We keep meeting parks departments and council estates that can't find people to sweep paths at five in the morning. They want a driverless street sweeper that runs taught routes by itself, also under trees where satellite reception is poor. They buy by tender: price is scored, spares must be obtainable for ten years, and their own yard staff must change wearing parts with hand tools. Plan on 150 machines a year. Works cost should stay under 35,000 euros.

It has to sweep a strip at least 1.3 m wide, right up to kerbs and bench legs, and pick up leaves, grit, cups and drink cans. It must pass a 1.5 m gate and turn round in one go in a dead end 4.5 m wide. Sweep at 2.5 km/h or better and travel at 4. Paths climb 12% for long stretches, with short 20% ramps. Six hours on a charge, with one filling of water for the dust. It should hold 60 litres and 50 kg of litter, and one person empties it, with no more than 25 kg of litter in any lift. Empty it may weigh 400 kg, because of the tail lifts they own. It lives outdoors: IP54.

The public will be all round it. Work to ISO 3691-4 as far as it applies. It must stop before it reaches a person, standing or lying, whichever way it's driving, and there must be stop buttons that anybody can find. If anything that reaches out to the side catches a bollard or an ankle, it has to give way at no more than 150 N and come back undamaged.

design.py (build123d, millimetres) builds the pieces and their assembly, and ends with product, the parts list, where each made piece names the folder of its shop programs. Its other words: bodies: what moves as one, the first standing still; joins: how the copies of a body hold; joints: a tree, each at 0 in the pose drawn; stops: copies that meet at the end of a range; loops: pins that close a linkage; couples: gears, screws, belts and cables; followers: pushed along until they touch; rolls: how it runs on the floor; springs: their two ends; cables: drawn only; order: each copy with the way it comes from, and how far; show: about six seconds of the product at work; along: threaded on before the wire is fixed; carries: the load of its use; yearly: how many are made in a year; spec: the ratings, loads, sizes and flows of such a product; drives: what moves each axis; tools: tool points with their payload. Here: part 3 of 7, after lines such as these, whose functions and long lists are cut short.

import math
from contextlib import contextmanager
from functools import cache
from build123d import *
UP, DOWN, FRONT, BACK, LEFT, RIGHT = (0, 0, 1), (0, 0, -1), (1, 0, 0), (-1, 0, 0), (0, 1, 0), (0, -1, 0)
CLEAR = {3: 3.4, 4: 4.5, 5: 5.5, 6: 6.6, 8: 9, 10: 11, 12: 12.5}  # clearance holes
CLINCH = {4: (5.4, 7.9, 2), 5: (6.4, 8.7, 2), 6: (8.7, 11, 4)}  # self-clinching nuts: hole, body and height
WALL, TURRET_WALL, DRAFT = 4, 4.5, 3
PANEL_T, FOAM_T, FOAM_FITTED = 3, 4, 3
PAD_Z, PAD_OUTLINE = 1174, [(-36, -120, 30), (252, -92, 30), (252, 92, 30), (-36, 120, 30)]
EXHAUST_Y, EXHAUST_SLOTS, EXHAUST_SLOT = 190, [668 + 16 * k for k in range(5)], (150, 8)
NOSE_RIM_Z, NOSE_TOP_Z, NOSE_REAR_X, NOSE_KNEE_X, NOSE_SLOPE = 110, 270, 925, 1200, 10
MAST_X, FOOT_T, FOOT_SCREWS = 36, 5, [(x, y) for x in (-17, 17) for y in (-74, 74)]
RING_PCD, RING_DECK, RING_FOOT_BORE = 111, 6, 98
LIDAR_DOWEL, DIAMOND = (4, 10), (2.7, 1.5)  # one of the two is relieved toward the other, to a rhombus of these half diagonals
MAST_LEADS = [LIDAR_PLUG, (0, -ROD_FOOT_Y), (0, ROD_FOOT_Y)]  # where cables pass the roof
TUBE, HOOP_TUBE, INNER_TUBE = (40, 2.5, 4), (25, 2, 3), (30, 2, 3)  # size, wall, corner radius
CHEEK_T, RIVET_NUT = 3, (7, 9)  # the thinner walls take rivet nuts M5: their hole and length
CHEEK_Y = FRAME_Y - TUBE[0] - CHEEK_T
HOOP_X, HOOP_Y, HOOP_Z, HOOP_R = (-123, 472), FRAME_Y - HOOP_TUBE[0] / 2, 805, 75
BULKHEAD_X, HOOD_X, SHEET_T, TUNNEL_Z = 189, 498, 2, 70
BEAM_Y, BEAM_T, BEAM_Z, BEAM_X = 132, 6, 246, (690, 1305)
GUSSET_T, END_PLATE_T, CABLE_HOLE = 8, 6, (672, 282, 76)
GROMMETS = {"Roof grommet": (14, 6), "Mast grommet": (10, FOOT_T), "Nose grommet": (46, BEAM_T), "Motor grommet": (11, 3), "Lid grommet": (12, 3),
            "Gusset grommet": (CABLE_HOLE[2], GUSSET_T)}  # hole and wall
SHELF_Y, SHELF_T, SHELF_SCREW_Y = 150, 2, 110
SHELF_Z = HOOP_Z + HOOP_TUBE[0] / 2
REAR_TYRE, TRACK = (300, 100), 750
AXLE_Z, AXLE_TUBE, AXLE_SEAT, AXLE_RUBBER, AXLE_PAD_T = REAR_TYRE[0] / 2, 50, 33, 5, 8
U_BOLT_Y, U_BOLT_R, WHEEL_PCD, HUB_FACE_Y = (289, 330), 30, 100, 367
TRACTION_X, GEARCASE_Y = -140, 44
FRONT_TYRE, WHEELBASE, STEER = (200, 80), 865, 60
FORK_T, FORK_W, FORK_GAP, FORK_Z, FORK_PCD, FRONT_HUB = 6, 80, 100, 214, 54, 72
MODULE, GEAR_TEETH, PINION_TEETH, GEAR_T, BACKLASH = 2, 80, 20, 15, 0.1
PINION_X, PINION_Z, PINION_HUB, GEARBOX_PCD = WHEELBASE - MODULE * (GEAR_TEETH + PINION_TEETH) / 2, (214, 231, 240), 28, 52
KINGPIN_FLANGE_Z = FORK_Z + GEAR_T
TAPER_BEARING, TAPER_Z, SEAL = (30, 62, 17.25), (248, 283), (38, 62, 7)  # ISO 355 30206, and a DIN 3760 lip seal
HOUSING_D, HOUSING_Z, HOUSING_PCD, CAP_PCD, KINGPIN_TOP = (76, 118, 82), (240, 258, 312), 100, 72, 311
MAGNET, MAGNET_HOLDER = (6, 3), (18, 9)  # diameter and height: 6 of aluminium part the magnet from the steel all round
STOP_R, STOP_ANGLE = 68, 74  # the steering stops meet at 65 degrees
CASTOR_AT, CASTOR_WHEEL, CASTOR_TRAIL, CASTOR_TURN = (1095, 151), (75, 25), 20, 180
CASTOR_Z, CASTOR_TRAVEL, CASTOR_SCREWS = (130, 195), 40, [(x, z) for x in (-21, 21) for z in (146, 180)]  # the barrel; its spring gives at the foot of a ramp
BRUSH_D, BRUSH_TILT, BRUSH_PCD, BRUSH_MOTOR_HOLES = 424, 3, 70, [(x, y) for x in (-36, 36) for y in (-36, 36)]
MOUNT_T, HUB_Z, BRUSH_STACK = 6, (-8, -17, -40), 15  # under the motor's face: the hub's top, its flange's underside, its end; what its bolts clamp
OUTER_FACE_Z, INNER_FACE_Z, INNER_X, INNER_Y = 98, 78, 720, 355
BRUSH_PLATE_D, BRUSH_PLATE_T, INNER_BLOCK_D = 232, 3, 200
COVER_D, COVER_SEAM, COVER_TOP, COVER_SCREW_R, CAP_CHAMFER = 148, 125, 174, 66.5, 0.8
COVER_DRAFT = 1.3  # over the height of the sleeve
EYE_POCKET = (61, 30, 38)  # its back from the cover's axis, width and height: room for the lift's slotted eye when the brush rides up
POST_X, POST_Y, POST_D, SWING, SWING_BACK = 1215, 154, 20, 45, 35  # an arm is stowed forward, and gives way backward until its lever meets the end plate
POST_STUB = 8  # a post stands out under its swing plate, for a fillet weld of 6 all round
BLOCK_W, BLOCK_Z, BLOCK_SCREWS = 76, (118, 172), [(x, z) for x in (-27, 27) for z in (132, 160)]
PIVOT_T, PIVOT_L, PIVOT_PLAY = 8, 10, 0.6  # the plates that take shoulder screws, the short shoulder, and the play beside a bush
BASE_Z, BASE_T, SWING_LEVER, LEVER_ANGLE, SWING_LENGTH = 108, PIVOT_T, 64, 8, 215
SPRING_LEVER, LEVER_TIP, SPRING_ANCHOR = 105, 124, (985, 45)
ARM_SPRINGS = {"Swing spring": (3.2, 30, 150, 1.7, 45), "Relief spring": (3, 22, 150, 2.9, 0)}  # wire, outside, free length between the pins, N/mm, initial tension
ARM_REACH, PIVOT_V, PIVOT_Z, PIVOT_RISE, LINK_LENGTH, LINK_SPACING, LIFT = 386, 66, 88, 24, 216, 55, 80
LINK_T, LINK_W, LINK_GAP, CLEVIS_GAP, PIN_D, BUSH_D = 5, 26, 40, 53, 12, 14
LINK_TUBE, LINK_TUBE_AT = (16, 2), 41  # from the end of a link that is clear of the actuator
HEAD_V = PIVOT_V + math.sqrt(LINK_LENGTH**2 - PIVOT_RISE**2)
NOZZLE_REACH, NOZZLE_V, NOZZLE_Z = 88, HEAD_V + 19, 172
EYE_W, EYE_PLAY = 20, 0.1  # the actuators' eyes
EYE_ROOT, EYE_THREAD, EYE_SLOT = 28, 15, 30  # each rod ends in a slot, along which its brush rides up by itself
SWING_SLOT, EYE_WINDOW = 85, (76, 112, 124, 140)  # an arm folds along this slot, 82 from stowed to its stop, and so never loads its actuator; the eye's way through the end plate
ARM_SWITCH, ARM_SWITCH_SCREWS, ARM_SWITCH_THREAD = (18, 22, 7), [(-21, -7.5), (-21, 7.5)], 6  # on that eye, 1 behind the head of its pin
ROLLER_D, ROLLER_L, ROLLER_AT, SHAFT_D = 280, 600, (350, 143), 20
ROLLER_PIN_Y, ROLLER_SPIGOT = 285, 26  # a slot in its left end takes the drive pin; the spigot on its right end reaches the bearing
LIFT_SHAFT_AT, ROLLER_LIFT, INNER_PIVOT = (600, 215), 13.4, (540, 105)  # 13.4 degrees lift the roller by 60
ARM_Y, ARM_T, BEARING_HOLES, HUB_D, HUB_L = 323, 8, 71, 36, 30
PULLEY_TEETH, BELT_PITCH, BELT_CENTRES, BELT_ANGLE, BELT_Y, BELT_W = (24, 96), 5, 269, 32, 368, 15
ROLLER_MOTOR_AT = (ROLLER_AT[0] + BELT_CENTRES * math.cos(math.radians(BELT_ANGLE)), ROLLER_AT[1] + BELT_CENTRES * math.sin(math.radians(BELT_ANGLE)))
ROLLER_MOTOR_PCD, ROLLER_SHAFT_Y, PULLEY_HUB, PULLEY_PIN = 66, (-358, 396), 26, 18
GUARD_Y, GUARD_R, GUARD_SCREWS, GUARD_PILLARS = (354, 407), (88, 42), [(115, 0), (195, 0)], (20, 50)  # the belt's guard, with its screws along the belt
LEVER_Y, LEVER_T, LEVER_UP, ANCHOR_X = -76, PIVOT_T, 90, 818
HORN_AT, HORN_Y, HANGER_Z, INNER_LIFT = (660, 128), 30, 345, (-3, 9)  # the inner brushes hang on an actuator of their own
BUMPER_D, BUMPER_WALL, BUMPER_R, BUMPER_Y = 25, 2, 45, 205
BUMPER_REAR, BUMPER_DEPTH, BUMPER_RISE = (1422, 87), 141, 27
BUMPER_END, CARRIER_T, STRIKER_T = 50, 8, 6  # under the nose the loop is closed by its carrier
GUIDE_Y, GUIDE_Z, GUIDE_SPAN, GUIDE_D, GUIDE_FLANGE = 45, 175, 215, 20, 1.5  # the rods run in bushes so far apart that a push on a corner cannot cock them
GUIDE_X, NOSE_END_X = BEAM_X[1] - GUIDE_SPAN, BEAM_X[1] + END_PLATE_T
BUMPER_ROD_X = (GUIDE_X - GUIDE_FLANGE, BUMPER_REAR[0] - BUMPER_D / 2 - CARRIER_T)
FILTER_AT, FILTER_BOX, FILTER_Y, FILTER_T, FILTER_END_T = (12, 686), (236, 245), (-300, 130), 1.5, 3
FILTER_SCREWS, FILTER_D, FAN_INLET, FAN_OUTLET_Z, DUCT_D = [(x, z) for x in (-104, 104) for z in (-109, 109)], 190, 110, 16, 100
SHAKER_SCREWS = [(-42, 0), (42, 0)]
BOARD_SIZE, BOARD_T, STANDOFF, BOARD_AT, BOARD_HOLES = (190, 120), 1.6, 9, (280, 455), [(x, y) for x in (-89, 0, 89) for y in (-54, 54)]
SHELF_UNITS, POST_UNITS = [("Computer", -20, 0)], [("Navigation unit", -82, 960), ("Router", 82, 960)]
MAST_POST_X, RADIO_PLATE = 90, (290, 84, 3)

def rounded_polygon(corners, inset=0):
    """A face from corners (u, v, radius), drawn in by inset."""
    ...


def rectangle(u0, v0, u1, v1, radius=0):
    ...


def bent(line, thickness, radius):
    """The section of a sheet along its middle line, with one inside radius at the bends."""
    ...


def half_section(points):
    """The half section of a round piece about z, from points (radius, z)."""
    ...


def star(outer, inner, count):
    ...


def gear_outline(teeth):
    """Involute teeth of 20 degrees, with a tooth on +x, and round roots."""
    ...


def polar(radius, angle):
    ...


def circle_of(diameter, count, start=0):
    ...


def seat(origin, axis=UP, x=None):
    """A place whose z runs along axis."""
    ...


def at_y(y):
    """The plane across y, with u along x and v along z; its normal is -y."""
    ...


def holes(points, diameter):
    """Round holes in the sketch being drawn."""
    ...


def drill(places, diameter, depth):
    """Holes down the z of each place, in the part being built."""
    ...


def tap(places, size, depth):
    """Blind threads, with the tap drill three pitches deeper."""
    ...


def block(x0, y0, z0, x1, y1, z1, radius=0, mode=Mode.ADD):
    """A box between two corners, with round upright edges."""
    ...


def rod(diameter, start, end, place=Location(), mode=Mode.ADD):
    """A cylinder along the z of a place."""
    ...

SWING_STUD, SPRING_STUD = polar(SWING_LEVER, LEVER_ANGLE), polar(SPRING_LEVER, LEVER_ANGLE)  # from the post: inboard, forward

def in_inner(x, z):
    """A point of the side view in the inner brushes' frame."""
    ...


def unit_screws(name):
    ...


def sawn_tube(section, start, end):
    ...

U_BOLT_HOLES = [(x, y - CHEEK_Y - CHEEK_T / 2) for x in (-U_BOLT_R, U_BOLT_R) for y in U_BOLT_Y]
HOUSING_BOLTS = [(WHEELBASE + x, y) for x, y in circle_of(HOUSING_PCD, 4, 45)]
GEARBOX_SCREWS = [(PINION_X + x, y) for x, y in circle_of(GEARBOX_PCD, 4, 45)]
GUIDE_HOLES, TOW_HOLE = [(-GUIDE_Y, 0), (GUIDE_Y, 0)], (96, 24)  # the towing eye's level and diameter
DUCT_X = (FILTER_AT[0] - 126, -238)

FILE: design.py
@cache
def make_controller_board():
    with BuildPart() as board:
        with BuildSketch():
            Rectangle(*BOARD_SIZE)
            holes(BOARD_HOLES, 3.2)
        extrude(amount=BOARD_T)
    return board.part


SHELF_SCREWS = [(x, way * SHELF_SCREW_Y) for x in HOOP_X for way in (-1, 1)]
MAST_PLATE_T = GROMMETS["Roof grommet"][1]
MAST_POST_Z = (SHELF_Z + SHELF_T, PAD_Z - TURRET_WALL - MAST_PLATE_T)


@cache
def make_shelf():
    y, z = SHELF_Y - SHELF_T / 2, SHELF_T / 2
    with BuildPart() as shelf:
        extrude(Plane.YZ.offset(HOOP_X[0] - 12) * bent([(-y, 16), (-y, z), (y, z), (y, 16)], SHELF_T, 2), HOOP_X[1] - HOOP_X[0] + 24, dir=FRONT)
        drill([Pos(x, y) for x, y in SHELF_SCREWS], CLEAR[5], SHELF_T)
        drill([Pos(x + u, y + v) for name, x, y in SHELF_UNITS for u, v in unit_screws(name)], CLINCH[4][0], SHELF_T)
        drill([Pos(MAST_POST_X, 0)], 8, SHELF_T)  # vents the post
    return shelf.part


@cache
def make_mast_post():
    with BuildPart() as post:
        sawn_tube(TUBE, *MAST_POST_Z)
    return post.part


@cache
def make_radio_plate():
    with BuildPart() as plate:
        with BuildSketch():
            RectangleRounded(*RADIO_PLATE[:2], 6)
            holes([(y + v, u) for name, y, _ in POST_UNITS for u, v in unit_screws(name)], 4)
        extrude(amount=RADIO_PLATE[2])
    return plate.part


@cache
def make_mast_plate():
    with BuildPart() as plate:
        with BuildSketch():
            front = MAST_POST_X - MAST_X + TUBE[0] / 2 + 3
            add(rounded_polygon([(-26, -105, 14), (27, -105, 14), (front, -26, 8), (front, 26, 8), (27, 105, 14), (-26, 105, 14), (-50, 30, 15), (-50, -30, 15)]))
            holes(FOOT_SCREWS, 6)
            holes(MAST_LEADS, GROMMETS["Roof grommet"][0])
        extrude(amount=MAST_PLATE_T)
    return plate.part


# ---------------------------------------------------------------- steering

FORK_BOLTS = circle_of(FORK_PCD, 4, 45)


@cache
def make_fork_crown():
    with BuildPart() as crown:
        with BuildSketch():
            RectangleRounded(FORK_W, FORK_GAP + 2 * FORK_T, 2)
            holes([(0, 0)], SHAFT_D + 0.3)
            holes(FORK_BOLTS, CLEAR[8])
        extrude(amount=FORK_T)
    return crown.part


@cache
def make_fork_leg():
    axle, top, half = FRONT_TYRE[0] / 2, FORK_Z - FORK_T, FORK_W / 2 - 2
    with BuildPart() as leg:
        with BuildSketch():
            add(rounded_polygon([(-22, axle - 22, 18), (22, axle - 22, 18), (half, 180, 30), (half, top, 0), (-half, top, 0), (-half, 180, 30)]))
            holes([(0, axle)], CLEAR[10])
        extrude(amount=FORK_T)
    return leg.part


@cache
def make_front_axle():
    end, shoulder, seat_r = FORK_GAP / 2, FRONT_HUB / 2 - 14, SHAFT_D / 2 + 0.005  # k6 for two 6204
    with BuildPart() as axle:
        half = [(0, end), (seat_r - 1, end), (seat_r, end - 1), (seat_r, shoulder), (12.5, shoulder)]
        revolve(half_section([*half, *((r, -z) for r, z in reversed(half))]))
        tap([seat((0, 0, way * end), (0, 0, way)) for way in (-1, 1)], 10, 23)
    return axle.part


def sleeve(outside, bore, length, edge=0.4):
    revolve(half_section([(bore / 2 + edge, 0), (outside / 2 - edge, 0), (outside / 2, edge), (outside / 2, length - edge), (outside / 2 - edge, length), (bore / 2 + edge, length), (bore / 2, length - edge), (bore / 2, edge)]))


@cache
def make_wheel_spacer():
    with BuildPart() as spacer:
        sleeve(27, SHAFT_D + 0.2, (FORK_GAP - FRONT_HUB) / 2)
    return spacer.part


KINGPIN_NUT_Z = TAPER_Z[1] + TAPER_BEARING[2]
KINGPIN_PROFILE = [(0, FORK_Z - FORK_T), (9, FORK_Z - FORK_T), (SHAFT_D / 2 - 0.02, FORK_Z - FORK_T + 1), (SHAFT_D / 2 - 0.02, KINGPIN_FLANGE_Z), (35, KINGPIN_FLANGE_Z), (35, KINGPIN_FLANGE_Z + 9),
                   (SEAL[0] / 2, KINGPIN_FLANGE_Z + 9), (SEAL[0] / 2, TAPER_Z[0] - 1), (SEAL[0] / 2 - 0.5, TAPER_Z[0]), (14.99, TAPER_Z[0]), (14.99, KINGPIN_NUT_Z - 4), (13.8, KINGPIN_NUT_Z - 4), (13.8, KINGPIN_NUT_Z - 1),
                   (15, KINGPIN_NUT_Z - 1), (15, KINGPIN_TOP - 1.2), (13.8, KINGPIN_TOP), (0, KINGPIN_TOP)]  # g6 seats, on which the nut sets the cones; thread M30 x 1.5


@cache
def make_kingpin():
    with BuildPart() as pin:
        revolve(half_section(KINGPIN_PROFILE))
        drill([Pos(x, y, KINGPIN_FLANGE_Z) for x, y in FORK_BOLTS], 8, 10)
        drill([Pos(0, 0, KINGPIN_TOP)], *MAGNET_HOLDER)
    return pin.part


@cache
def make_magnet_holder():
    radius, top = MAGNET_HOLDER[0] / 2 - 0.05, MAGNET_HOLDER[1]
    with BuildPart() as holder:
        revolve(half_section([(0, 0), (radius - 0.5, 0), (radius, 0.5), (radius, top), (0, top)]))
        drill([Pos(0, 0, top)], MAGNET[0] + 0.1, MAGNET[1])
    return holder.part


CAP_SCREWS, ENCODER_SCREWS, CAP_T = circle_of(CAP_PCD, 3), [(0, -22), (0, 22)], 4

@cache
def make_kingpin_housing():
    (spigot, flange, neck), (bottom, collar, top), bore = (d / 2 for d in HOUSING_D), HOUSING_Z, TAPER_BEARING[1] / 2 - 0.015  # P7 for the cups
    shoulder = TAPER_Z[0] + TAPER_BEARING[2]
    with BuildPart() as housing:
        revolve(half_section([(bore + 0.8, bottom), (spigot - 0.8, bottom), (spigot, bottom + 0.8), (spigot, BEAM_Z), (flange, BEAM_Z), (flange, collar), (neck, collar), (neck, top), (bore + 0.8, top), (bore, top - 0.8),
                              (bore, TAPER_Z[1]), (bore - 3.5, TAPER_Z[1]), (bore - 3.5, shoulder), (bore, shoulder), (bore, bottom + 0.8)]))
        drill([Pos(x - WHEELBASE, y, BEAM_Z) for x, y in HOUSING_BOLTS], 8, collar - BEAM_Z + 1)
        tap([Pos(x, y, top) for x, y in CAP_SCREWS], 4, 11)
    return housing.part


@cache
def make_kingpin_cap():
    with BuildPart() as cap:
        with BuildSketch():
            Circle(HOUSING_D[2] / 2 + 2)
            holes(CAP_SCREWS, CLEAR[4])
            holes(ENCODER_SCREWS, 4)
            holes([(0, 0)], 14)
        extrude(amount=CAP_T)
    return cap.part


@cache
def make_steering_gear():
    with BuildPart() as gear:
        with BuildSketch():
            add(gear_outline(GEAR_TEETH))
            holes([(0, 0)], SHAFT_D)
            holes(FORK_BOLTS, CLEAR[8])
            holes([(STOP_R, 0)], 7.97)  # tight on its dowel
        extrude(amount=GEAR_T)
    return gear.part


SMALL_KEY, LARGE_KEY = (14, 5, 9.3), (SHAFT_D, 6, 12.8)  # DIN 6885: bore, width, and the keyway's top from the axis


def keyed_bore(key, start, end):
    rod(key[0], start, end, mode=Mode.SUBTRACT)
    block(0, -key[1] / 2, min(start, end), key[2], key[1] / 2, max(start, end), mode=Mode.SUBTRACT)


@cache
def make_steering_pinion():
    low, teeth, top = (z - PINION_Z[0] for z in PINION_Z)
    with BuildPart() as pinion:
        extrude(gear_outline(PINION_TEETH), teeth, dir=UP)
        rod(PINION_HUB, teeth, top)
        keyed_bore(SMALL_KEY, low, top)
    return pinion.part


# ---------------------------------------------------------------- outriggers, drawn with x outward from the post and z as in the robot

@cache
def make_post_block():
    half = POST_Y - BEAM_Y
    with BuildPart() as bearing_block:
        block(-BLOCK_W / 2, -half, BLOCK_Z[0], BLOCK_W / 2, half, BLOCK_Z[1], 4)
        rod(POST_D + 3, *BLOCK_Z, mode=Mode.SUBTRACT)
        drill([seat((x, 0, z), LEFT) for x, z in BLOCK_SCREWS], CLEAR[6], half + 1)
    return bearing_block.part


POST_TOP = BLOCK_Z[1] + 1.8


@cache
def make_post():
    radius, top = POST_D / 2 - 0.03, POST_TOP - BASE_Z
    with BuildPart() as post:
        revolve(half_section([(0, -POST_STUB), (radius, -POST_STUB), (radius, top - 0.8), (radius - 0.8, top), (0, top)]))
        tap([Pos(0, 0, top)], 8, 20)
    return post.part


@cache
def make_swing_plate():
    """Joins the post to its clevis; its tail is the lever of the swing actuator and of the spring, and the stop of the folded arm."""
    half = CLEVIS_GAP / 2
    tips = [Vector(-LEVER_TIP, way * 13.5).rotate(Axis.Z, -LEVER_ANGLE) for way in (1, -1)]
    with BuildPart() as plate:
        with BuildSketch():
            add(rounded_polygon([(49, -half, 0), (49, half, 0), (-5, half, 30), *((tip.X, tip.Y, 13) for tip in tips), (-14, -half, 26)]))
            holes([(0, 0)], POST_D + 0.1)
            holes([(-inboard, forward) for inboard, forward in (SWING_STUD, SPRING_STUD)], 10)
        extrude(amount=BASE_T)
    return plate.part


def rod_eye(slot, half):
    """Screwed on an actuator's rod; the origin lies in the slot's near end."""
    with BuildSketch(mode=Mode.PRIVATE) as outline:
        add(rounded_polygon([(-EYE_ROOT, -half, 2), (slot + half, -half, half - 1), (slot + half, half, half - 1), (-EYE_ROOT, half, 2)]))
        with Locations((slot / 2, 0)):
            SlotCenterToCenter(slot, BUSH_D + 0.1, mode=Mode.SUBTRACT)
    extrude(outline.sketch, EYE_W / 2, both=True)
    tap([seat((-EYE_ROOT, 0, 0), BACK)], 10, EYE_THREAD)


@cache
def make_slotted_eye():
    with BuildPart() as eye:
        rod_eye(EYE_SLOT, 12)
    return eye.part


@cache
def make_swing_eye():
    """It carries the switch that watches its pin."""
    with BuildPart() as eye:
        rod_eye(SWING_SLOT, ARM_SWITCH[1] / 2)
        tap([Pos(x, y, EYE_W / 2) for x, y in ARM_SWITCH_SCREWS], 3, ARM_SWITCH_THREAD)
    return eye.part


@cache
def make_clevis_plate():
    low, high = PIVOT_Z, PIVOT_Z + LINK_SPACING
    with BuildPart() as plate:
        with BuildSketch():
            add(rounded_polygon([(10, BASE_Z - 6, 4), (PIVOT_V - 14, low - 15, 14), (PIVOT_V + 15, low - 15, 14), (PIVOT_V + 15, high + 15, 14), (PIVOT_V - 16, high + 15, 14), (40, BASE_Z + BASE_T + 1, 4), (10, BASE_Z + BASE_T + 1, 4)]))
            holes([(PIVOT_V, low), (PIVOT_V, high)], PIN_D + 0.2)
        extrude(amount=LINK_T)
    return plate.part


HEAD_PIVOT_Z = PIVOT_Z + PIVOT_RISE


@cache
def make_head_plate():
    low, high = HEAD_PIVOT_Z, HEAD_PIVOT_Z + LINK_SPACING
    with BuildPart() as plate:
        with BuildSketch():
            add(rounded_polygon([(HEAD_V - 15, OUTER_FACE_Z - 8, 12), (HEAD_V + 34, OUTER_FACE_Z - 8, 3), (HEAD_V + 28, high + 15, 12), (HEAD_V - 15, high + 15, 14)]))
            holes([(HEAD_V, low), (HEAD_V, high)], PIN_D + 0.2)
        extrude(amount=LINK_T)
    return plate.part


@cache
def make_link_bar():
    with BuildPart() as bar:
        with BuildSketch():
            with Locations((LINK_LENGTH / 2, 0)):
                SlotCenterToCenter(LINK_LENGTH, LINK_W)
            holes([(0, 0), (LINK_LENGTH, 0)], BUSH_D)
        extrude(amount=LINK_T)
    return bar.part


@cache
def make_link_tube():
    with BuildPart() as tube:
        with BuildSketch():
            Circle(LINK_TUBE[0] / 2)
            Circle(LINK_TUBE[0] / 2 - LINK_TUBE[1], mode=Mode.SUBTRACT)
        extrude(amount=LINK_GAP / 2, both=True)
        drill([seat((LINK_TUBE[0] / 2, 0, 0), FRONT)], 3, 4)  # vent
    return tube.part


PIN_GRIP = CLEVIS_GAP + 2 * LINK_T + 0.6
LINK_PIN_PROFILE = [(0, 3), (8.5, 3), (9, 2.5), (9, 0), (PIN_D / 2 - 0.03, 0), (PIN_D / 2 - 0.03, -PIN_GRIP), (5, -PIN_GRIP), (5, -PIN_GRIP - 1.25), (PIN_D / 2 - 0.03, -PIN_GRIP - 1.25),
                    (PIN_D / 2 - 0.03, -PIN_GRIP - 3.2), (PIN_D / 2 - 0.83, -PIN_GRIP - 4), (0, -PIN_GRIP - 4)]  # groove for DIN 6799 10


@cache
def make_link_pin():
    with BuildPart() as pin:
        revolve(half_section(LINK_PIN_PROFILE))
    return pin.part


SPRING_SEAT = (12, 16)  # from the head's underside: the journal for the relief spring's eye


@cache
def make_relief_pin():
    """A link pin whose head holds the relief spring clear of the arm."""
    (low, high), radius = SPRING_SEAT, PIN_D / 2 - 0.03
    with BuildPart() as pin:
        revolve(half_section([(0, high + 4), (radius - 0.8, high + 4), (radius, high + 3.2), (radius, high + 1.25), (5, high + 1.25), (5, high), (radius, high), (radius, low), (8.5, low), (9, low - 0.5), *LINK_PIN_PROFILE[3:]]))
    return pin.part


SPACER_L = (LINK_GAP - EYE_W) / 2 - 0.3


@cache
def make_eye_spacer():
    with BuildPart() as spacer:
        sleeve(20, PIN_D + 0.2, SPACER_L)
    return spacer.part


COVER_SCREWS = circle_of(2 * COVER_SCREW_R, 3)


@cache
def make_outrigger_mount():
    tongue = HEAD_V + 16 - ARM_REACH
    with BuildPart() as mount:
        with BuildSketch():
            Circle(COVER_D / 2 - 0.5)
            add(rounded_polygon(rectangle(tongue, 0.15 - CLEVIS_GAP / 2, 0, CLEVIS_GAP / 2 - 0.15)))
            holes([(0, 0)], 40.3)
            holes(BRUSH_MOTOR_HOLES, 6)
            holes(COVER_SCREWS, CLEAR[4])
        extrude(amount=MOUNT_T)
    return mount.part


@cache
def make_nozzle_bar():
    with BuildPart() as bar:
        with BuildSketch():
            add(rounded_polygon([(0, -7, 0), (NOZZLE_REACH + 12, -12, 10), (NOZZLE_REACH + 12, 12, 10), (0, 7, 0)]))
            holes([(NOZZLE_REACH, 0)], 10)
        extrude(amount=LINK_T)
    return bar.part


COVER_LEAD_Z = 108
COVER_LEAD = seat((-COVER_D / 2, 0, COVER_LEAD_Z), BACK)


@cache
def motor_sleeve():
    """As moulded: with a rebate for its cap, a pocket in its inboard foot and three screw bosses."""
    outer, foot = COVER_D / 2, COVER_D / 2 - COVER_DRAFT
    back, width, height = EYE_POCKET
    pocket = rectangle(-outer - 10, -width / 2, -back, width / 2, 3)
    with BuildPart() as cover:
        extrude(rounded_polygon(pocket, -3), height + 3, taper=1.5)
        revolve(half_section([(0, 0), (foot - 1.5, 0), (outer - 1.5, COVER_SEAM), (0, COVER_SEAM)]), mode=Mode.INTERSECT)
        revolve(half_section([(foot - 3, 0), (foot, 0), (outer, COVER_SEAM), (outer - 1.5, COVER_SEAM), (outer - 1.6, COVER_SEAM - 6), (outer - 3, COVER_SEAM - 6)]))
        extrude(rounded_polygon(pocket), height, taper=1.5, mode=Mode.SUBTRACT)
        with BuildSketch():
            with Locations(*COVER_SCREWS):
                Circle(4.5)
        extrude(amount=18, taper=1)
        with BuildSketch():
            with Locations(*COVER_SCREWS):
                Circle(1.7)
        extrude(amount=15.5, taper=0.6, mode=Mode.SUBTRACT)
    return cover.part


@cache
def make_motor_cover():
    with BuildPart() as cover:
        add(motor_sleeve())
        drill([COVER_LEAD], GROMMETS["Motor grommet"][0], 6)
    return cover.part


@cache
def make_motor_cap():
    outer, top = COVER_D / 2, COVER_TOP - COVER_SEAM
    with BuildPart() as cap:
        revolve(half_section([(outer - 3, -5.5), (outer - 1.7, -5.5), (outer - 1.6, 0), (outer - CAP_CHAMFER, 0), (outer, CAP_CHAMFER), (outer - 0.8, top - 8, 5), (outer - 8.8, top, 5), (0, top),
                              (0, top - 3), (outer - 10, top - 3, 2), (outer - 3.8, top - 9.2, 2)]))
    return cap.part


BRUSH_BOLTS = circle_of(BRUSH_PCD, 3, 60)


@cache
def make_brush_hub():
    top, flange, end = HUB_Z
    with BuildPart() as hub:
        revolve(half_section([(0, top), (44.5, top), (45, top - 0.5), (45, flange), (20, flange), (20, end + 1), (19, end), (0, end)]))
        keyed_bore(LARGE_KEY, top, end)
        drill([Pos(x, y, top) for x, y in BRUSH_BOLTS], 8, top - flange + 1)
    return hub.part


@cache
def make_brush_plate():
    with BuildPart() as plate:
        with BuildSketch():
            Circle(BRUSH_PLATE_D / 2)
            holes([(0, 0)], 40.4)
            holes(BRUSH_BOLTS, CLEAR[8])
        extrude(amount=BRUSH_PLATE_T)
    return plate.part


# ---------------------------------------------------------------- inner brush frame and roller frame

INNER_TUBE_X, INNER_TUBE_Y = -20, 305


@cache
def make_inner_tube():
    with BuildPart() as tube:
        sawn_tube(INNER_TUBE, -INNER_TUBE_Y, INNER_TUBE_Y)
    return tube.part


@cache
def make_inner_mount():
    with BuildPart() as mount:
        with BuildSketch():
            add(rounded_polygon([(-46, -110, 8), (6, -110, 8), (46, -46, 15), (46, 46, 8), (-46, 46, 8)]))
            holes([(0, 0)], 40.3)
            holes(BRUSH_MOTOR_HOLES, 6)
        extrude(amount=MOUNT_T)
    return mount.part


@cache
def make_inner_arm():
    (x, z), root = in_inner(*INNER_PIVOT), INNER_TUBE_X - INNER_TUBE[0] / 2
    with BuildPart() as arm:
        with BuildSketch():
            add(rounded_polygon([(x - 17, z - 17, 16), (root, 3, 0), (root, INNER_TUBE[0] - 3, 0), (x - 17, z + 17, 16)]))
            holes([(x, z)], BUSH_D)
        extrude(amount=PIVOT_T)
    return arm.part


@cache
def make_inner_horn():
    (x, z), half, top = in_inner(*HORN_AT), INNER_TUBE[0] / 2 - INNER_TUBE[2], INNER_TUBE[0]
    with BuildPart() as horn:
        with BuildSketch():
            add(rounded_polygon([(x - 14, top, 12), (INNER_TUBE_X + half, top, 0), (INNER_TUBE_X + half, z, 8), (x - 14, z + 18, 12)]))
            holes([(x, z)], 10)
        extrude(amount=LEVER_T)
    return horn.part


@cache
def make_lift_lever():
    with BuildPart() as lever:
        with BuildSketch():
            add(rounded_polygon([(-28, -24, 22), (28, -24, 22), (14, LEVER_UP + 15, 12), (-14, LEVER_UP + 15, 12)]))
            holes([(0, 0)], SHAFT_D + 1)
            holes([(0, LEVER_UP)], 10)
        extrude(amount=LEVER_T)
    return lever.part


HUB_PIN = 20  # from the hub's welded end


@cache
def make_lift_hub():
    with BuildPart() as hub:
        sleeve(HUB_D, SHAFT_D + 0.05, HUB_L, 0.8)
        drill([seat((0, 0, HUB_PIN), LEFT)], 6, HUB_D)
    return hub.part


LIFT_PIN_Y = (HUB_PIN - ARM_Y, LEVER_Y + HUB_PIN, ARM_Y - HUB_PIN)


@cache
def make_lift_shaft():
    with BuildPart() as shaft:
        rod(SHAFT_D, -ARM_Y - ARM_T, ARM_Y + ARM_T, seat((0, 0, 0), LEFT))
        drill([Pos(0, y, 0) for y in LIFT_PIN_Y], 6, SHAFT_D)
    return shaft.part


ROLLER_BEARING_HOLES = [(ROLLER_AT[0] + way * BEARING_HOLES / 2, ROLLER_AT[1]) for way in (-1, 1)]
ROLLER_MOTOR_SCREWS = [(ROLLER_MOTOR_AT[0] + x, ROLLER_MOTOR_AT[1] + z) for x, z in circle_of(ROLLER_MOTOR_PCD, 4, BELT_ANGLE)]  # clear of the belt's runs


def roller_arm(upper_edge):
    with BuildSketch(mode=Mode.PRIVATE) as outline:
        add(rounded_polygon([(296, 114, 18), (385, 114, 30), (636, 194, 24), *upper_edge, (296, 172, 18)]))
        holes([LIFT_SHAFT_AT], SHAFT_D + 1)
        holes([ROLLER_AT], ROLLER_SPIGOT + 3)
        holes(ROLLER_BEARING_HOLES, 8)
    extrude(outline.sketch, ARM_T)


@cache
def make_roller_arm():
    with BuildPart() as arm:
        roller_arm([(618, 250, 24), (380, 173, 60)])
    return arm.part


@cache
def make_motor_arm():
    """The left roller arm, with slots to tension the belt."""
    with BuildPart() as arm:
        roller_arm([(626, 329, 44), (550, 329, 44), (350, 178, 60)])
        with BuildSketch():
            with Locations(*ROLLER_MOTOR_SCREWS):
                SlotCenterToCenter(4, CLEAR[6], BELT_ANGLE)
            with Locations(ROLLER_MOTOR_AT):
                SlotCenterToCenter(4, 30.4, BELT_ANGLE)
            with Locations(*[Vector(ROLLER_AT) + Vector(polar(along, BELT_ANGLE)) for along, _ in GUARD_SCREWS]):
                Circle(3)
        extrude(amount=ARM_T, mode=Mode.SUBTRACT)
    return arm.part


def round_pulleys(large, small):
    """The outline round a circle at the roller and one at its motor."""
    slope = math.degrees(math.asin((large - small) / BELT_CENTRES))
    (a, b), (c, d) = polar(large, 90 - slope), polar(small, 90 - slope)
    with BuildSketch(mode=Mode.PRIVATE) as outline:
        with BuildLine():
            Line((a, -b), (BELT_CENTRES + c, -d))
            ThreePointArc((BELT_CENTRES + c, -d), (BELT_CENTRES + small, 0), (BELT_CENTRES + c, d))
            Line((BELT_CENTRES + c, d), (a, b))
            ThreePointArc((a, b), (-large, 0), (a, -b))
        make_face()
    return outline.sketch.face()


@cache
def guard_body(inset):
    """With z = 0 at its rim."""
    with BuildPart(mode=Mode.PRIVATE) as body:
        extrude(Pos(0, 0, -10) * round_pulleys(*(radius - inset for radius in GUARD_R)), GUARD_Y[1] - GUARD_Y[0] + 10 - inset, dir=UP, taper=DRAFT)
        fillet(body.edges().group_by(Axis.Z)[-1], 9 - inset)
    return body.part


GUARD_SEATS = [Pos(u, v, GUARD_Y[1] - GUARD_Y[0]) for u, v in GUARD_SCREWS]


@cache
def make_belt_guard():
    with BuildPart() as guard:
        add(guard_body(0))
        add(guard_body(WALL), mode=Mode.SUBTRACT)
        split(bisect_by=Plane.XY)
        drill(GUARD_SEATS, CLEAR[6], 2 * WALL)
    return guard.part


@cache
def make_guard_plate():
    """Closes the belt guard from behind; a key reaches the motor's screws through it."""
    with BuildPart() as plate:
        with BuildSketch():
            add(round_pulleys(*GUARD_R))
            holes([(0, 0)], 38)
            holes(GUARD_SCREWS, CLEAR[6])
            holes([(BELT_CENTRES, 0)], 26)
            holes([(BELT_CENTRES + u, v) for u, v in circle_of(ROLLER_MOTOR_PCD, 4)], 10)
        extrude(amount=SHEET_T)
    return plate.part


@cache
def make_roller_shaft():
    with BuildPart() as shaft:
        rod(SHAFT_D, *ROLLER_SHAFT_Y, seat((0, 0, 0), LEFT))
        drill([Pos(0, ROLLER_PIN_Y), Pos(0, BELT_Y + PULLEY_PIN)], 6, SHAFT_D)
    return shaft.part


# ---------------------------------------------------------------- bumper

BUMPER_PATH = [(0, -BUMPER_END), (0, -BUMPER_Y), (BUMPER_DEPTH, -BUMPER_Y), (BUMPER_DEPTH, BUMPER_Y), (0, BUMPER_Y), (0, BUMPER_END)]


@cache
def make_bumper():
    with BuildPart() as bumper:
        with BuildLine():
            FilletPolyline(*BUMPER_PATH, radius=BUMPER_R)
        with BuildSketch(at_y(BUMPER_PATH[0][1])):
            Circle(BUMPER_D / 2)
            Circle(BUMPER_D / 2 - BUMPER_WALL, mode=Mode.SUBTRACT)
        sweep()
    return bumper.part


@cache
def make_bumper_carrier():
    """Joins the loop's ends to the rods; a tow rope passes under its arch"""
    low, half, arch = BUMPER_REAR[1] - 12 - GUIDE_Z, BUMPER_END + 40, BUMPER_END - 5
    with BuildPart() as carrier:
        with BuildSketch():
            right = [(arch, -40, 15), (arch, low, 3), (half, low, 3), (half, low + 30, 20), (GUIDE_Y + 17, 17, 14)]
            add(rounded_polygon([*right, *((-u, v, radius) for u, v, radius in reversed(right))]))
            holes(GUIDE_HOLES, CLEAR[10])
        extrude(amount=CARRIER_T)
    return carrier.part


@cache
def make_striker():
    """Joins the rods' rear ends; at rest it lies on the guide's bushes, before the switch"""
    with BuildPart() as striker:
        with BuildSketch():
            SlotCenterToCenter(2 * GUIDE_Y, 30)
            holes(GUIDE_HOLES, CLEAR[10])
        extrude(amount=STRIKER_T)
    return striker.part


BUMPER_ROD_L, SPRING_L = BUMPER_ROD_X[1] - BUMPER_ROD_X[0], BUMPER_ROD_X[1] - NOSE_END_X - GUIDE_FLANGE


@cache
def make_bumper_rod():
    with BuildPart() as plunger:
        rod(GUIDE_D, 0, BUMPER_ROD_L)
        tap([Pos(0, 0, BUMPER_ROD_L), seat((0, 0, 0), DOWN)], 10, 22)
    return plunger.part


@cache
def make_bumper_guide():
    """Hangs in the nose beam, with the rods' rear bushes and the switch"""
    half = GUIDE_Y + 24
    with BuildPart() as guide:
        with BuildSketch():
            add(rounded_polygon([(-half, -22, 18), (half, -22, 18), (half, BEAM_Z - BEAM_T - GUIDE_Z, 0), (-half, BEAM_Z - BEAM_T - GUIDE_Z, 0)]))
            holes(GUIDE_HOLES, GUIDE_D + 3)
            holes([(0, 0)], 12)
        extrude(amount=END_PLATE_T)
    return guide.part


SPRING = (2.5, 28, 12, 108)  # wire, outside, active coils, free length: 33 N each at rest, 102 N pushed home


@cache
def make_bumper_spring():
    # A coil spring, drawn as the room that it takes
    with BuildPart() as spring:
        with BuildSketch():
            Circle(SPRING[1] / 2)
            Circle(SPRING[1] / 2 - SPRING[0], mode=Mode.SUBTRACT)
        extrude(amount=SPRING_L)
    return spring.part


# ---------------------------------------------------------------- standard parts

WASHERS = {"Washer M6": (6.4, 12, 1.6), "Washer M8": (8.4, 16, 1.6), "Large washer M4": (4.3, 12, 1), "Large washer M5": (5.3, 20, 1.5), "Large washer M6": (6.4, 18, 1.6), "Large washer M8": (8.4, 30, 2)}
HEADS = {"ISO4762": {4: (7, 4), 5: (8.5, 5), 6: (10, 6), 8: (13, 8)}, "ISO7380": {4: (7.6, 2.2), 5: (9.5, 2.75), 6: (10.5, 3.3), 8: (14, 4.4)}, "ISO7045": {3: (5.6, 2.4)},
         "ISO10642": {5: (11.2, 3.1)}, "ISO4017": {8: (13, 5.3), 10: (16, 6.4)}, "TAPPING": {4.2: (8, 3.5)}, "ISO4026": {5: (5, 0), 6: (6, 0)}}


@cache
def make_screw(standard, size, length):
    across, high = HEADS[standard][size]
    shank = [(0, -length), (size / 2 - 0.45, -length), (size / 2, 0.45 - length)]
    with BuildPart() as screw:
        if standard == "ISO10642":
            revolve(half_section([*shank, (size / 2, -high), (across / 2, 0), (0, 0)]))
        elif standard in ("ISO4017", "ISO4026"):
            revolve(half_section([*shank, (size / 2, 0), (0, 0)]))
        elif standard == "ISO4762":
            revolve(half_section([*shank, (size / 2, 0), (across / 2, 0), (across / 2, 0.9 * high), (0.45 * across, high), (0, high)]))
        else:
            revolve(half_section([*shank, (size / 2, 0), (across / 2, 0), (across / 2, 0.2 * high), (0.42 * across, 0.55 * high), (0.22 * across, high), (0, high)]))
        top = 0 if standard == "ISO10642" else high
        if standard == "ISO4017":
            extrude(hexagon(across), high)
        else:
            extrude(Plane.XY.offset(top) * hexagon(size * (0.8 if standard == "ISO4762" else 0.5)), -0.4 * size, mode=Mode.SUBTRACT)
    return screw.part


def hexagon(across_flats):
    return Face(Wire.make_polygon(circle_of(across_flats / math.cos(math.radians(30)), 6)))


@cache
def make_ring(bore, outside, width):
    with BuildPart() as ring:
        with BuildSketch():
            Circle(outside / 2)
            Circle(bore / 2, mode=Mode.SUBTRACT)
        extrude(amount=width)
    return ring.part


@cache
def make_pin(diameter, length):
    with BuildPart() as pin:
        rod(diameter, 0, length)
    return pin.part


@cache
def make_diamond_pin():
    """Above its shank it bears on two lands only, which lie on x."""
    diameter, length = LIDAR_DOWEL
    with BuildPart() as pin:
        rod(diameter, 0, RING_DECK)
        rod(diameter - 0.02, RING_DECK, length)  # f7
        with BuildSketch(Plane.XY.offset(RING_DECK)):
            Circle(diameter)
            add(star(*DIAMOND, 2), mode=Mode.SUBTRACT)
        extrude(amount=length, mode=Mode.SUBTRACT)
    return pin.part


@cache
def make_nut(size, across_flats, height):
    with BuildPart() as nut:
        extrude(hexagon(across_flats), height)
        rod(size, 0, height, mode=Mode.SUBTRACT)
    return nut.part


@cache
def make_clinch_nut(size):
    shank, body, height = CLINCH[size]
    with BuildPart() as nut:
        revolve(half_section([(size / 2, -0.9), (shank / 2, -0.9), (shank / 2, 0), (body / 2, 0), (body / 2, height), (size / 2, height)]))
    return nut.part


@cache
def make_fitting_nut():
    with BuildPart() as nut:
        add(make_nut(12, 18, 6))
        add(make_ring(12, 26, 2))
    return nut.part


@cache
def make_e_clip():
    with BuildPart() as clip:
        with BuildSketch():
            Circle(10)
            Circle(5, mode=Mode.SUBTRACT)
            with Locations((10, 0)):
                Rectangle(20, 8.4, mode=Mode.SUBTRACT)
        extrude(amount=1.2)
    return clip.part


@cache
def make_flanged_bush(bore, outside, flange, flange_t, length):
    """Its flange stands on z = 0, and its barrel reaches down, 0.04 tight in its seat."""
    with BuildPart() as bush:
        revolve(half_section([(bore / 2, -length), (outside / 2 - 0.3, -length), (outside / 2 + 0.02, 0.5 - length), (outside / 2 + 0.02, 0), (flange / 2, 0), (flange / 2, flange_t), (bore / 2, flange_t)]))
    return bush.part


@cache
def make_grommet(hole, wall):
    """Its flange stands on z = 0, and its barb springs out behind the wall."""
    r = hole / 2
    with BuildPart() as grommet:
        revolve(half_section([(r - 2, -wall - 2), (r - 0.6, -wall - 2), (r + 0.7, -wall - 0.2), (r + 0.1, -wall - 0.2), (r + 0.1, 0), (r + 2.5, 0), (r + 2.5, 1.5), (r - 2, 1.5)]))
    return grommet.part


SHOULDER_THREAD = 16


@cache
def make_shoulder_screw(length):
    """ISO 7379; its shoulder seats on z = 0, and is a quarter over its length."""
    shoulder = length + 0.25
    with BuildPart() as screw:
        revolve(half_section([(0, -SHOULDER_THREAD), (4.4, -SHOULDER_THREAD), (5, 0.6 - SHOULDER_THREAD), (5, 0), (PIN_D / 2 - 0.025, 0), (PIN_D / 2 - 0.025, shoulder), (9, shoulder), (9, shoulder + 8), (8, shoulder + 9), (0, shoulder + 9)]))
        extrude(Plane.XY.offset(shoulder + 9) * hexagon(6), -4, mode=Mode.SUBTRACT)
    return screw.part


@cache
def make_u_bolt():
    with BuildPart() as bolt:
        with BuildLine(Plane.XZ):
            Line((-U_BOLT_R, 62), (-U_BOLT_R, 0))
            ThreePointArc((-U_BOLT_R, 0), (0, -U_BOLT_R), (U_BOLT_R, 0))
            Line((U_BOLT_R, 0), (U_BOLT_R, 62))
        with BuildSketch(Plane((-U_BOLT_R, 0, 62))):
            Circle(5)
        sweep()
    return bolt.part


NOSE_PILLAR = NOSE_TOP_Z - WALL - BEAM_Z


@cache
def make_pillar(length):
    with BuildPart() as pillar:
        extrude(hexagon(13), length)
        rod(6, -8, 0)
        drill([Pos(0, 0, length)], 6, 14)
    return pillar.part


@cache
def make_buffer(diameter, height, stud_length):
    with BuildPart() as buffer:
        rod(diameter, 0, height)
        rod(6, -stud_length, 0)
    return buffer.part


@cache
def make_thumb_screw():
    with BuildPart() as screw:
        extrude(star(10, 9.4, 18), 4)
        rod(5, -12, 0)
    return screw.part


@cache
def make_wing_nut():
    with BuildPart() as nut:
        revolve(half_section([(0, 0), (5, 0), (4, 6.5), (0, 6.5)]))
        for way in (-1, 1):
            extrude(at_y(0) * rounded_polygon([(way * u, v, 0) for u, v in ((3.6, 1.5), (9.5, 6), (12.5, 11.5), (8.5, 13), (3.2, 6.5))]), 1, both=True)
        rod(5, 0, 6.5, mode=Mode.SUBTRACT)
    return nut.part


@cache
def make_lock_pin():
    """Its head stands on z = 0."""
    # The two balls that its button frees are left out
    with BuildPart() as pin:
        revolve(half_section([(0, -HUB_D - 7), (2.4, -HUB_D - 7), (2.98, -HUB_D - 6), (2.98, 0), (5.5, 0), (5.5, 14), (11, 17), (11, 20), (3, 20), (3, 24), (0, 24)]))
    return pin.part


# ---------------------------------------------------------------- bought drives and running gear, to catalogue sizes

ALONG_Y = seat((0, 0, 0), LEFT)
AXLE_END = 353


@cache
def make_axle_housing():
    with BuildPart() as housing:
        rod(AXLE_TUBE, -AXLE_END, AXLE_END, ALONG_Y)
        rod(146, -52, 52, ALONG_Y)
        rod(90, -85, 85, ALONG_Y)
        with BuildSketch(at_y(0)):
            with Locations((TRACTION_X / 2, 0)):
                SlotCenterToCenter(-TRACTION_X, 122)
        extrude(amount=GEARCASE_Y, both=True)
        for side in (-1, 1):
            rod(68, side * (AXLE_END - 6), side * AXLE_END, ALONG_Y)
            y = side * (CHEEK_Y + CHEEK_T / 2)
            block(-50, y - 36, AXLE_TUBE / 2 - 2, 50, y + 36, AXLE_SEAT, 8)
            drill([Pos(x, y + v, AXLE_SEAT) for x, v in U_BOLT_HOLES], 10.4, 11)
            rod(25.1, side * 30, side * AXLE_END, ALONG_Y, Mode.SUBTRACT)
    return housing.part


WHEEL_BOLTS = circle_of(WHEEL_PCD, 4, 45)


@cache
def make_half_shaft():
    with BuildPart() as shaft:
        revolve(half_section([(0, 32), (12.5, 32), (12.5, AXLE_END + 0.5), (65, AXLE_END + 0.5), (65, HUB_FACE_Y), (30, HUB_FACE_Y), (30, HUB_FACE_Y + 8), (0, HUB_FACE_Y + 8)]))
        drill([Pos(x, y, HUB_FACE_Y) for x, y in WHEEL_BOLTS], 10, 15)
    return shaft.part


@cache
def make_traction_motor():
    with BuildPart() as motor:
        rod(128, 0, 14)
        extrude(Plane.XY.offset(14) * star(64, 55, 18), 132)
        rod(128, 146, 158)
        block(50, -24, 50, 84, 24, 110, 4)  # terminal box
    return motor.part


@cache
def make_traction_brake():
    with BuildPart() as brake:
        rod(128, 0, 42)
        block(50, -5, 14, 100, 5, 22)  # hand release
    return brake.part


def tyre(diameter, width, bead, grooves):
    r, half = diameter / 2, width / 2
    tread = [p for v in grooves for p in ((r, v - 2.5), (r - 4, v - 2), (r - 4, v + 2), (r, v + 2.5))]
    revolve(half_section([(bead / 2, 6 - half), (bead / 2 + 10, -half, 6), (r, -half, 14), *tread, (r, half, 14), (bead / 2 + 10, half, 6), (bead / 2, half - 6)]))


@cache
def make_rear_tyre():
    with BuildPart() as wheel:
        tyre(*REAR_TYRE, 208, (-24, -8, 8, 24))
    return wheel.part


@cache
def make_rear_rim():
    face, half = HUB_FACE_Y - TRACK / 2, REAR_TYRE[1] / 2 - 6
    with BuildPart() as rim:
        revolve(half_section([(30.1, face), (100, face), (100, -half), (104, -half), (104, half), (100, half), (100, face + 5), (30.1, face + 5)]))
        drill([Pos(x, y, face) for x, y in WHEEL_BOLTS], CLEAR[10], 6)
    return rim.part


@cache
def make_front_tyre():
    with BuildPart() as wheel:
        tyre(*FRONT_TYRE, 130, (-12, 12))
    return wheel.part


@cache
def make_front_rim():
    end = FRONT_HUB / 2
    with BuildPart() as rim:
        half = [(20.5, end - 14), (23.49, end - 14), (23.49, end), (31, end), (31, 6), (58, 6), (58, end - 2), (65, end - 2)]  # seats for two 6204
        revolve(half_section([*half, *((r, -z) for r, z in reversed(half))]))
    return rim.part


@cache
def make_taper_cone():
    bore, _, width = TAPER_BEARING
    with BuildPart() as cone:
        revolve(half_section([(bore / 2, 0), (28.4, 0), (28.4, 3), (24.9, width - 1.25), (bore / 2, width - 1.25)]))
    return cone.part


@cache
def make_taper_cup():
    _, outside, width = TAPER_BEARING
    with BuildPart() as cup:
        revolve(half_section([(28.45, 3), (outside / 2 + 0.005, 3), (outside / 2 + 0.005, width), (24.95 - 3.5 / 13 * 1.25, width)]))
    return cup.part


def output_shaft(key, shoulder, end, inside, screw):
    """From inside the case down through its face at z = 0, with its key and a tapped end."""
    rod(key[0] + 5, inside, shoulder)
    rod(key[0], shoulder, end)
    block(0, 0.02 - key[1] / 2, end + 3, key[2] - 0.3, key[1] / 2 - 0.02, shoulder - 2)
    drill([seat((0, 0, end), DOWN)], screw, 2.6 * screw)


def shaft_room(key, pilot, inside):
    rod(pilot, -3, 0)
    rod(key[0] + 5.1, -3, inside + 0.2, mode=Mode.SUBTRACT)


@cache
def make_steering_motor():
    with BuildPart() as case:
        rod(62, 0, 56)  # planetary gearbox
        block(-30, -30, 56, 30, 30, 78, 5)
        block(-29.5, -29.5, 78, 29.5, 29.5, 160, 9)  # servo
        rod(54, 160, 182)  # its encoder
        block(-9, 29, 132, 9, 44, 152, 2)
        shaft_room(SMALL_KEY, 40, 40)
        drill([seat((x - PINION_X, y, 0), DOWN) for x, y in GEARBOX_SCREWS], 5, 11)
    return case.part


@cache
def make_steering_output():
    with BuildPart() as shaft:
        output_shaft(SMALL_KEY, PINION_Z[2] - BEAM_Z, PINION_Z[0] - BEAM_Z + 0.5, 40, 5)
    return shaft.part


@cache
def make_encoder():
    with BuildPart() as encoder:
        with BuildSketch():
            SlotOverall(56, 20, 90)
            holes(ENCODER_SCREWS, CLEAR[4])
        extrude(amount=3)
        rod(34, 0, 20)
        rod(13.8, 0.5 - CAP_T, 0)  # its sensor, 1.5 over the magnet
        rod(10, 0, 25, seat((0, 0, 12), BACK))
    return encoder.part


@cache
def make_brush_motor():
    with BuildPart() as case:
        block(-44, -44, 0, 44, 44, 9, 8)
        rod(78, 9, 68)  # planetary gearbox
        rod(72, 68, 74)
        rod(80, 74, 146)  # motor
        rod(70, 146, 158)  # Hall sensors
        rod(14, 36, 50, seat((0, 0, COVER_LEAD_Z), BACK))  # gland of its moulded lead, which gets its plug when it has been threaded
        shaft_room(LARGE_KEY, 40, 50)
        drill([Pos(x, y, 0) for x, y in BRUSH_MOTOR_HOLES], CLEAR[6], 10)
    return case.part


@cache
def make_brush_output():
    with BuildPart() as shaft:
        output_shaft(LARGE_KEY, HUB_Z[0], HUB_Z[2] + 0.5, 50, 8)
    return shaft.part


@cache
def make_disc_brush(top, ground, block_d):
    """A moulded block with its cone of bristles; top and ground are measured from the motor's face."""
    # The tufts are drawn as one fluted cone
    with BuildPart() as brush:
        bottom = HUB_Z[1] - BRUSH_STACK
        root, tip, z = block_d / 2 - 2, BRUSH_D / 2, bottom + 5
        loft([Plane.XY.offset(z) * star(root, root - 2.5, 60), Plane.XY.offset(ground) * star(tip, tip - 9, 60)], ruled=True)
        revolve(half_section([(0, z), (root - 42, z), (tip - 70, ground), (0, ground)]), mode=Mode.SUBTRACT)
        rod(block_d, bottom, top)
        rod(40.4, bottom, top, mode=Mode.SUBTRACT)
        drill([Pos(x, y, top) for x, y in BRUSH_BOLTS], CLEAR[8], top - bottom)
    return brush.part


def bristle_tips(face_z):
    """How far under the motor's face the bristles end, so that the leading edge just meets the ground."""
    return -round(face_z - BRUSH_D / 2 * math.sin(math.radians(BRUSH_TILT)))


ACTUATOR_CASE, ACTUATOR_ROD, ROD_STUD = 134, 88, 12


@cache
def make_actuator_case(diameter):
    with BuildPart() as case:
        along = seat((0, 0, 0), FRONT)
        rod(18, 7, 20, along)
        rod(diameter, 20, ACTUATOR_CASE - 8, along)
        rod(diameter - 6, ACTUATOR_CASE - 8, ACTUATOR_CASE, along)
        rod(18.1, 45, ACTUATOR_CASE, along, Mode.SUBTRACT)
        rod(24, -EYE_W / 2, EYE_W / 2)
        rod(PIN_D, -EYE_W / 2, EYE_W / 2, mode=Mode.SUBTRACT)
    return case.part


@cache
def make_actuator_rod():
    with BuildPart() as tube:
        rod(18, -ACTUATOR_ROD, 0, seat((0, 0, 0), FRONT))
        rod(10, 0, ROD_STUD, seat((0, 0, 0), FRONT))
    return tube.part


SWING_SPRING_AT = (POST_X + SPRING_STUD[1], POST_Y - SPRING_STUD[0])
SPRING_SPANS = {"Swing spring": math.dist(SPRING_ANCHOR, SWING_SPRING_AT), "Relief spring": math.hypot(HEAD_V - PIVOT_V, LINK_SPACING - PIVOT_RISE)}

@cache
def make_arm_spring(name):
    """As fitted, from the pin at the origin along z, with a swivel eye at each end."""
    # Its coils are drawn as the room that they take
    (wire, outside, *_), span, neck = ARM_SPRINGS[name], SPRING_SPANS[name], 36
    with BuildPart() as spring:
        rod(outside, neck, span - neck)
        rod(outside - 2 * wire, neck, span - neck, mode=Mode.SUBTRACT)
        for end in (Pos(), seat((0, 0, span), DOWN, FRONT)):
            rod(wire, (wire - outside) / 2, (outside - wire) / 2, end * seat((0, 0, neck + wire), LEFT))
            rod(0.8 * wire, (PIN_D + wire) / 2, neck + wire, end)
            with Locations(end * seat((0, 0, 0), FRONT)):
                Torus((PIN_D + wire) / 2 + 0.02, wire / 2)
    return spring.part


CASTOR_FOOT = BEAM_Y - CASTOR_AT[1]


@cache
def make_castor_bracket():
    """About the stem, with its foot toward -y."""
    with BuildPart() as bracket:
        rod(24, *CASTOR_Z)
        block(-29, CASTOR_FOOT, CASTOR_Z[0] + 6, 29, CASTOR_FOOT + 5, CASTOR_Z[1] - 5)
        block(-9, CASTOR_FOOT, CASTOR_Z[0] + 6, 9, 0, CASTOR_Z[1] - 5)
        rod(15.1, *CASTOR_Z, mode=Mode.SUBTRACT)
        drill([seat((x, CASTOR_FOOT, z), LEFT) for x, z in CASTOR_SCREWS], CLEAR[6], 6)
    return bracket.part


@cache
def make_castor_fork():
    (diameter, width), crown = CASTOR_WHEEL, CASTOR_Z[0] - CASTOR_TRAVEL
    x, z, half = -CASTOR_TRAIL, diameter / 2, width / 2 + 2
    with BuildPart() as fork:
        extrude(at_y(0) * rounded_polygon([(x - 12, z - 11, 9), (x + 8, z - 11, 9), (17, crown - 3, 3), (x - 4, crown - 3, 3)]), half + 3, both=True)
        block(-diameter, -half, 0, diameter, half, crown - 7, mode=Mode.SUBTRACT)
        rod(24, crown - 3, crown)
        rod(15, crown, CASTOR_Z[1])
        rod(18, CASTOR_Z[1], CASTOR_Z[1] + 3)
        rod(10, -half - 6, half + 6, seat((x, 0, z), LEFT))
    return fork.part


@cache
def make_castor_wheel():
    radius, half = (size / 2 for size in CASTOR_WHEEL)
    with BuildPart() as wheel:
        side = [(5.05, half + 1.8, 0), (11, half + 1.8, 0), (13, half - 5, 0), (radius - 14, half - 5, 0), (radius - 12, half, 0), (radius, half, 6)]
        revolve(half_section([*side, *((r, -z, corner) for r, z, corner in reversed(side))]))
    return wheel.part


BEARING_BASE, BEARING_SCREW_Z = 8, 21


@cache
def make_flange_bearing():
    with BuildPart() as housing:
        with BuildSketch():
            add(rounded_polygon([(-58, 0, 10), (0, -32, 27), (58, 0, 10), (0, 32, 27)]))
            with Locations(*[(way * BEARING_HOLES / 2, 0) for way in (-1, 1)]):
                Circle(10)
                Circle(CLEAR[8] / 2, mode=Mode.SUBTRACT)
        extrude(amount=BEARING_BASE)
        rod(50, 0, 16)
        rod(30.1, 0, 16, mode=Mode.SUBTRACT)
    return housing.part


@cache
def make_bearing_insert():
    with BuildPart() as insert:
        revolve(half_section([(SHAFT_D / 2 + 0.01, 2), (15, 2), (15, 16.2), (16.5, 16.2), (16.5, 25), (SHAFT_D / 2 + 0.01, 25)]))
        drill([seat((0, 16.5, BEARING_SCREW_Z), LEFT)], 5, 9)
    return insert.part


@cache
def make_roller():
    # Each row of tufts is drawn as one blade
    with BuildPart() as roller:
        with BuildSketch():
            Circle(36)
            for k in range(10):
                add(Rot(0, 0, 36 * k) * rounded_polygon([(30, -4, 0), (ROLLER_D / 2 - 0.3, -9, 0), (ROLLER_D / 2 - 0.3, 9, 0), (30, 4, 0)]))
        extrude(amount=ROLLER_L / 2, both=True)
        rod(ROLLER_SPIGOT, -ARM_Y - ARM_T - 1.5, 0)
        drill([Pos()], SHAFT_D + 0.2, ROLLER_L)
        drill([Pos()], 56, ROLLER_PIN_Y - 25)  # the core is a tube: only its ends bear on the shaft
        block(-3.15, -40, ROLLER_PIN_Y - 3, 3.15, 40, ROLLER_L, mode=Mode.SUBTRACT)
    return roller.part


@cache
def make_roller_motor():
    with BuildPart() as case:
        rod(92, 0, 12)
        extrude(Plane.XY.offset(12) * star(46, 41, 16), 138)
        rod(92, 150, 166)
        shaft_room(SMALL_KEY, 30, 40)
        drill([seat((x, y, 0), DOWN) for x, y in circle_of(ROLLER_MOTOR_PCD, 4)], 6, 13)
    return case.part


PULLEY_W = BELT_W + 6
PULLEY_TIPS = [teeth * BELT_PITCH / math.pi - 1.14 for teeth in PULLEY_TEETH]  # HTD 5M


@cache
def make_roller_output():
    with BuildPart() as shaft:
        output_shaft(SMALL_KEY, ARM_Y - BELT_Y + PULLEY_W / 2, ARM_Y - BELT_Y - PULLEY_W / 2 + 0.5, 40, 5)
    return shaft.part


def pulley_teeth(tip, teeth, width):
    with BuildSketch(mode=Mode.PRIVATE) as wheel:
        Circle(tip / 2)
        holes(circle_of(tip - 1.2, teeth), 3.2)
    extrude(wheel.sketch, width / 2, both=True)


@cache
def make_motor_pulley():
    with BuildPart() as pulley:
        pulley_teeth(PULLEY_TIPS[0], PULLEY_TEETH[0], PULLEY_W - 4)
        for way in (-1, 1):
            rod(PULLEY_TIPS[0] + 7, way * (PULLEY_W / 2 - 2), way * PULLEY_W / 2)
        keyed_bore(SMALL_KEY, -PULLEY_W / 2, PULLEY_W / 2)
    return pulley.part


@cache
def make_roller_pulley():
    with BuildPart() as pulley:
        pulley_teeth(PULLEY_TIPS[1], PULLEY_TEETH[1], PULLEY_W - 2)
        drill([Pos(x, y) for x, y in circle_of(96, 6)], 30, PULLEY_W)
        rod(40, 0, PULLEY_HUB)
        drill([Pos()], SHAFT_D, PULLEY_HUB)
        drill([seat((0, 0, PULLEY_PIN), FRONT)], 6, 21)
    return pulley.part


@cache
def make_belt():
    """Drawn from the tips of the pulleys' teeth outward, with the roller's pulley at the origin."""
    # Its 170 teeth are left off
    small, large = (tip / 2 for tip in PULLEY_TIPS)
    with BuildPart() as belt:
        with BuildSketch():
            add(round_pulleys(large + 1.8, small + 1.8))
            add(round_pulleys(large, small), mode=Mode.SUBTRACT)
        extrude(amount=BELT_W / 2, both=True)
    return belt.part


# ---------------------------------------------------------------- bought air and water parts

SCROLL_W = 2 * (EXHAUST_Y - FILTER_Y[1] - FILTER_END_T)


@cache
def make_blower():
    """Its flange lies on z = 0, and its outlet points to +x."""
    outlet = seat((0, FAN_OUTLET_Z, SCROLL_W / 2), FRONT)
    with BuildPart() as scroll:
        block(-113, -117, 0, 113, 117, 3, 8)
        rod(216, 0, SCROLL_W)
        rod(DUCT_D - 4.1, 60, FILTER_AT[0] - DUCT_X[0] + 25, outlet)
        rod(110, SCROLL_W, SCROLL_W + 48)  # motor and its driver
        rod(210, 3, SCROLL_W - 3, mode=Mode.SUBTRACT)
        rod(DUCT_D - 9, 60, 200, outlet, Mode.SUBTRACT)
        for across in range(-36, 37, 12):  # finger guard
            with Locations(outlet * Pos(0, across, FILTER_AT[0] - DUCT_X[0] + 20)):
                Box(2 * math.sqrt((DUCT_D / 2 - 3.3) ** 2 - across**2), 1.5, 3)
        rod(FAN_INLET - 10, 0, 3, mode=Mode.SUBTRACT)
        rod(14.1, SCROLL_W - 3, SCROLL_W + 30, mode=Mode.SUBTRACT)
        drill([Pos(x, y) for x, y in FILTER_SCREWS], CLEAR[5], 4)
    return scroll.part


@cache
def make_impeller():
    with BuildPart() as impeller:
        with BuildSketch(Plane.XY.offset(8)):
            with PolarLocations(68, 9):
                Rectangle(50, 2, rotation=40)
        extrude(amount=60)
        rod(176, 6, 8)
        rod(FAN_INLET - 8, 6, 8, mode=Mode.SUBTRACT)
        rod(176, 68, 71)
        rod(14, 71, SCROLL_W + 29.8)
    return impeller.part


FILTER_L = FILTER_Y[1] - FILTER_Y[0] + FILTER_END_T + FOAM_FITTED


@cache
def make_filter():
    """Its open end lies on z = 0, with the spigot below."""
    # One pleat in four is drawn
    with BuildPart() as cartridge:
        revolve(half_section([(0, -2.5), (FAN_INLET / 2 - 3, -2.5), (FAN_INLET / 2 - 0.5, 0), (FILTER_D / 2, 0), (FILTER_D / 2, 14), (0, 14)]))
        extrude(Plane.XY.offset(14) * star(FILTER_D / 2 - 2, 59, 36), FILTER_L - 28)
        rod(FILTER_D, FILTER_L - 14, FILTER_L)
        rod(FAN_INLET - 10, -3, FILTER_L - 14, mode=Mode.SUBTRACT)
        drill([Pos(x, y, FILTER_L) for x, y in SHAKER_SCREWS], 5, 12)
    return cartridge.part


def foot_plate(length, width, screws, hole):
    with BuildSketch(mode=Mode.PRIVATE) as outline:
        RectangleRounded(length, width, 4)
        holes(screws, hole)
    extrude(outline.sketch, 3)


@cache
def make_shaker():
    with BuildPart() as shaker:
        foot_plate(100, 50, SHAKER_SCREWS, CLEAR[5])
        block(-22, -22, 3, 22, 22, 16)
        rod(56, -55, 55, seat((0, 0, 32), LEFT))
    return shaker.part
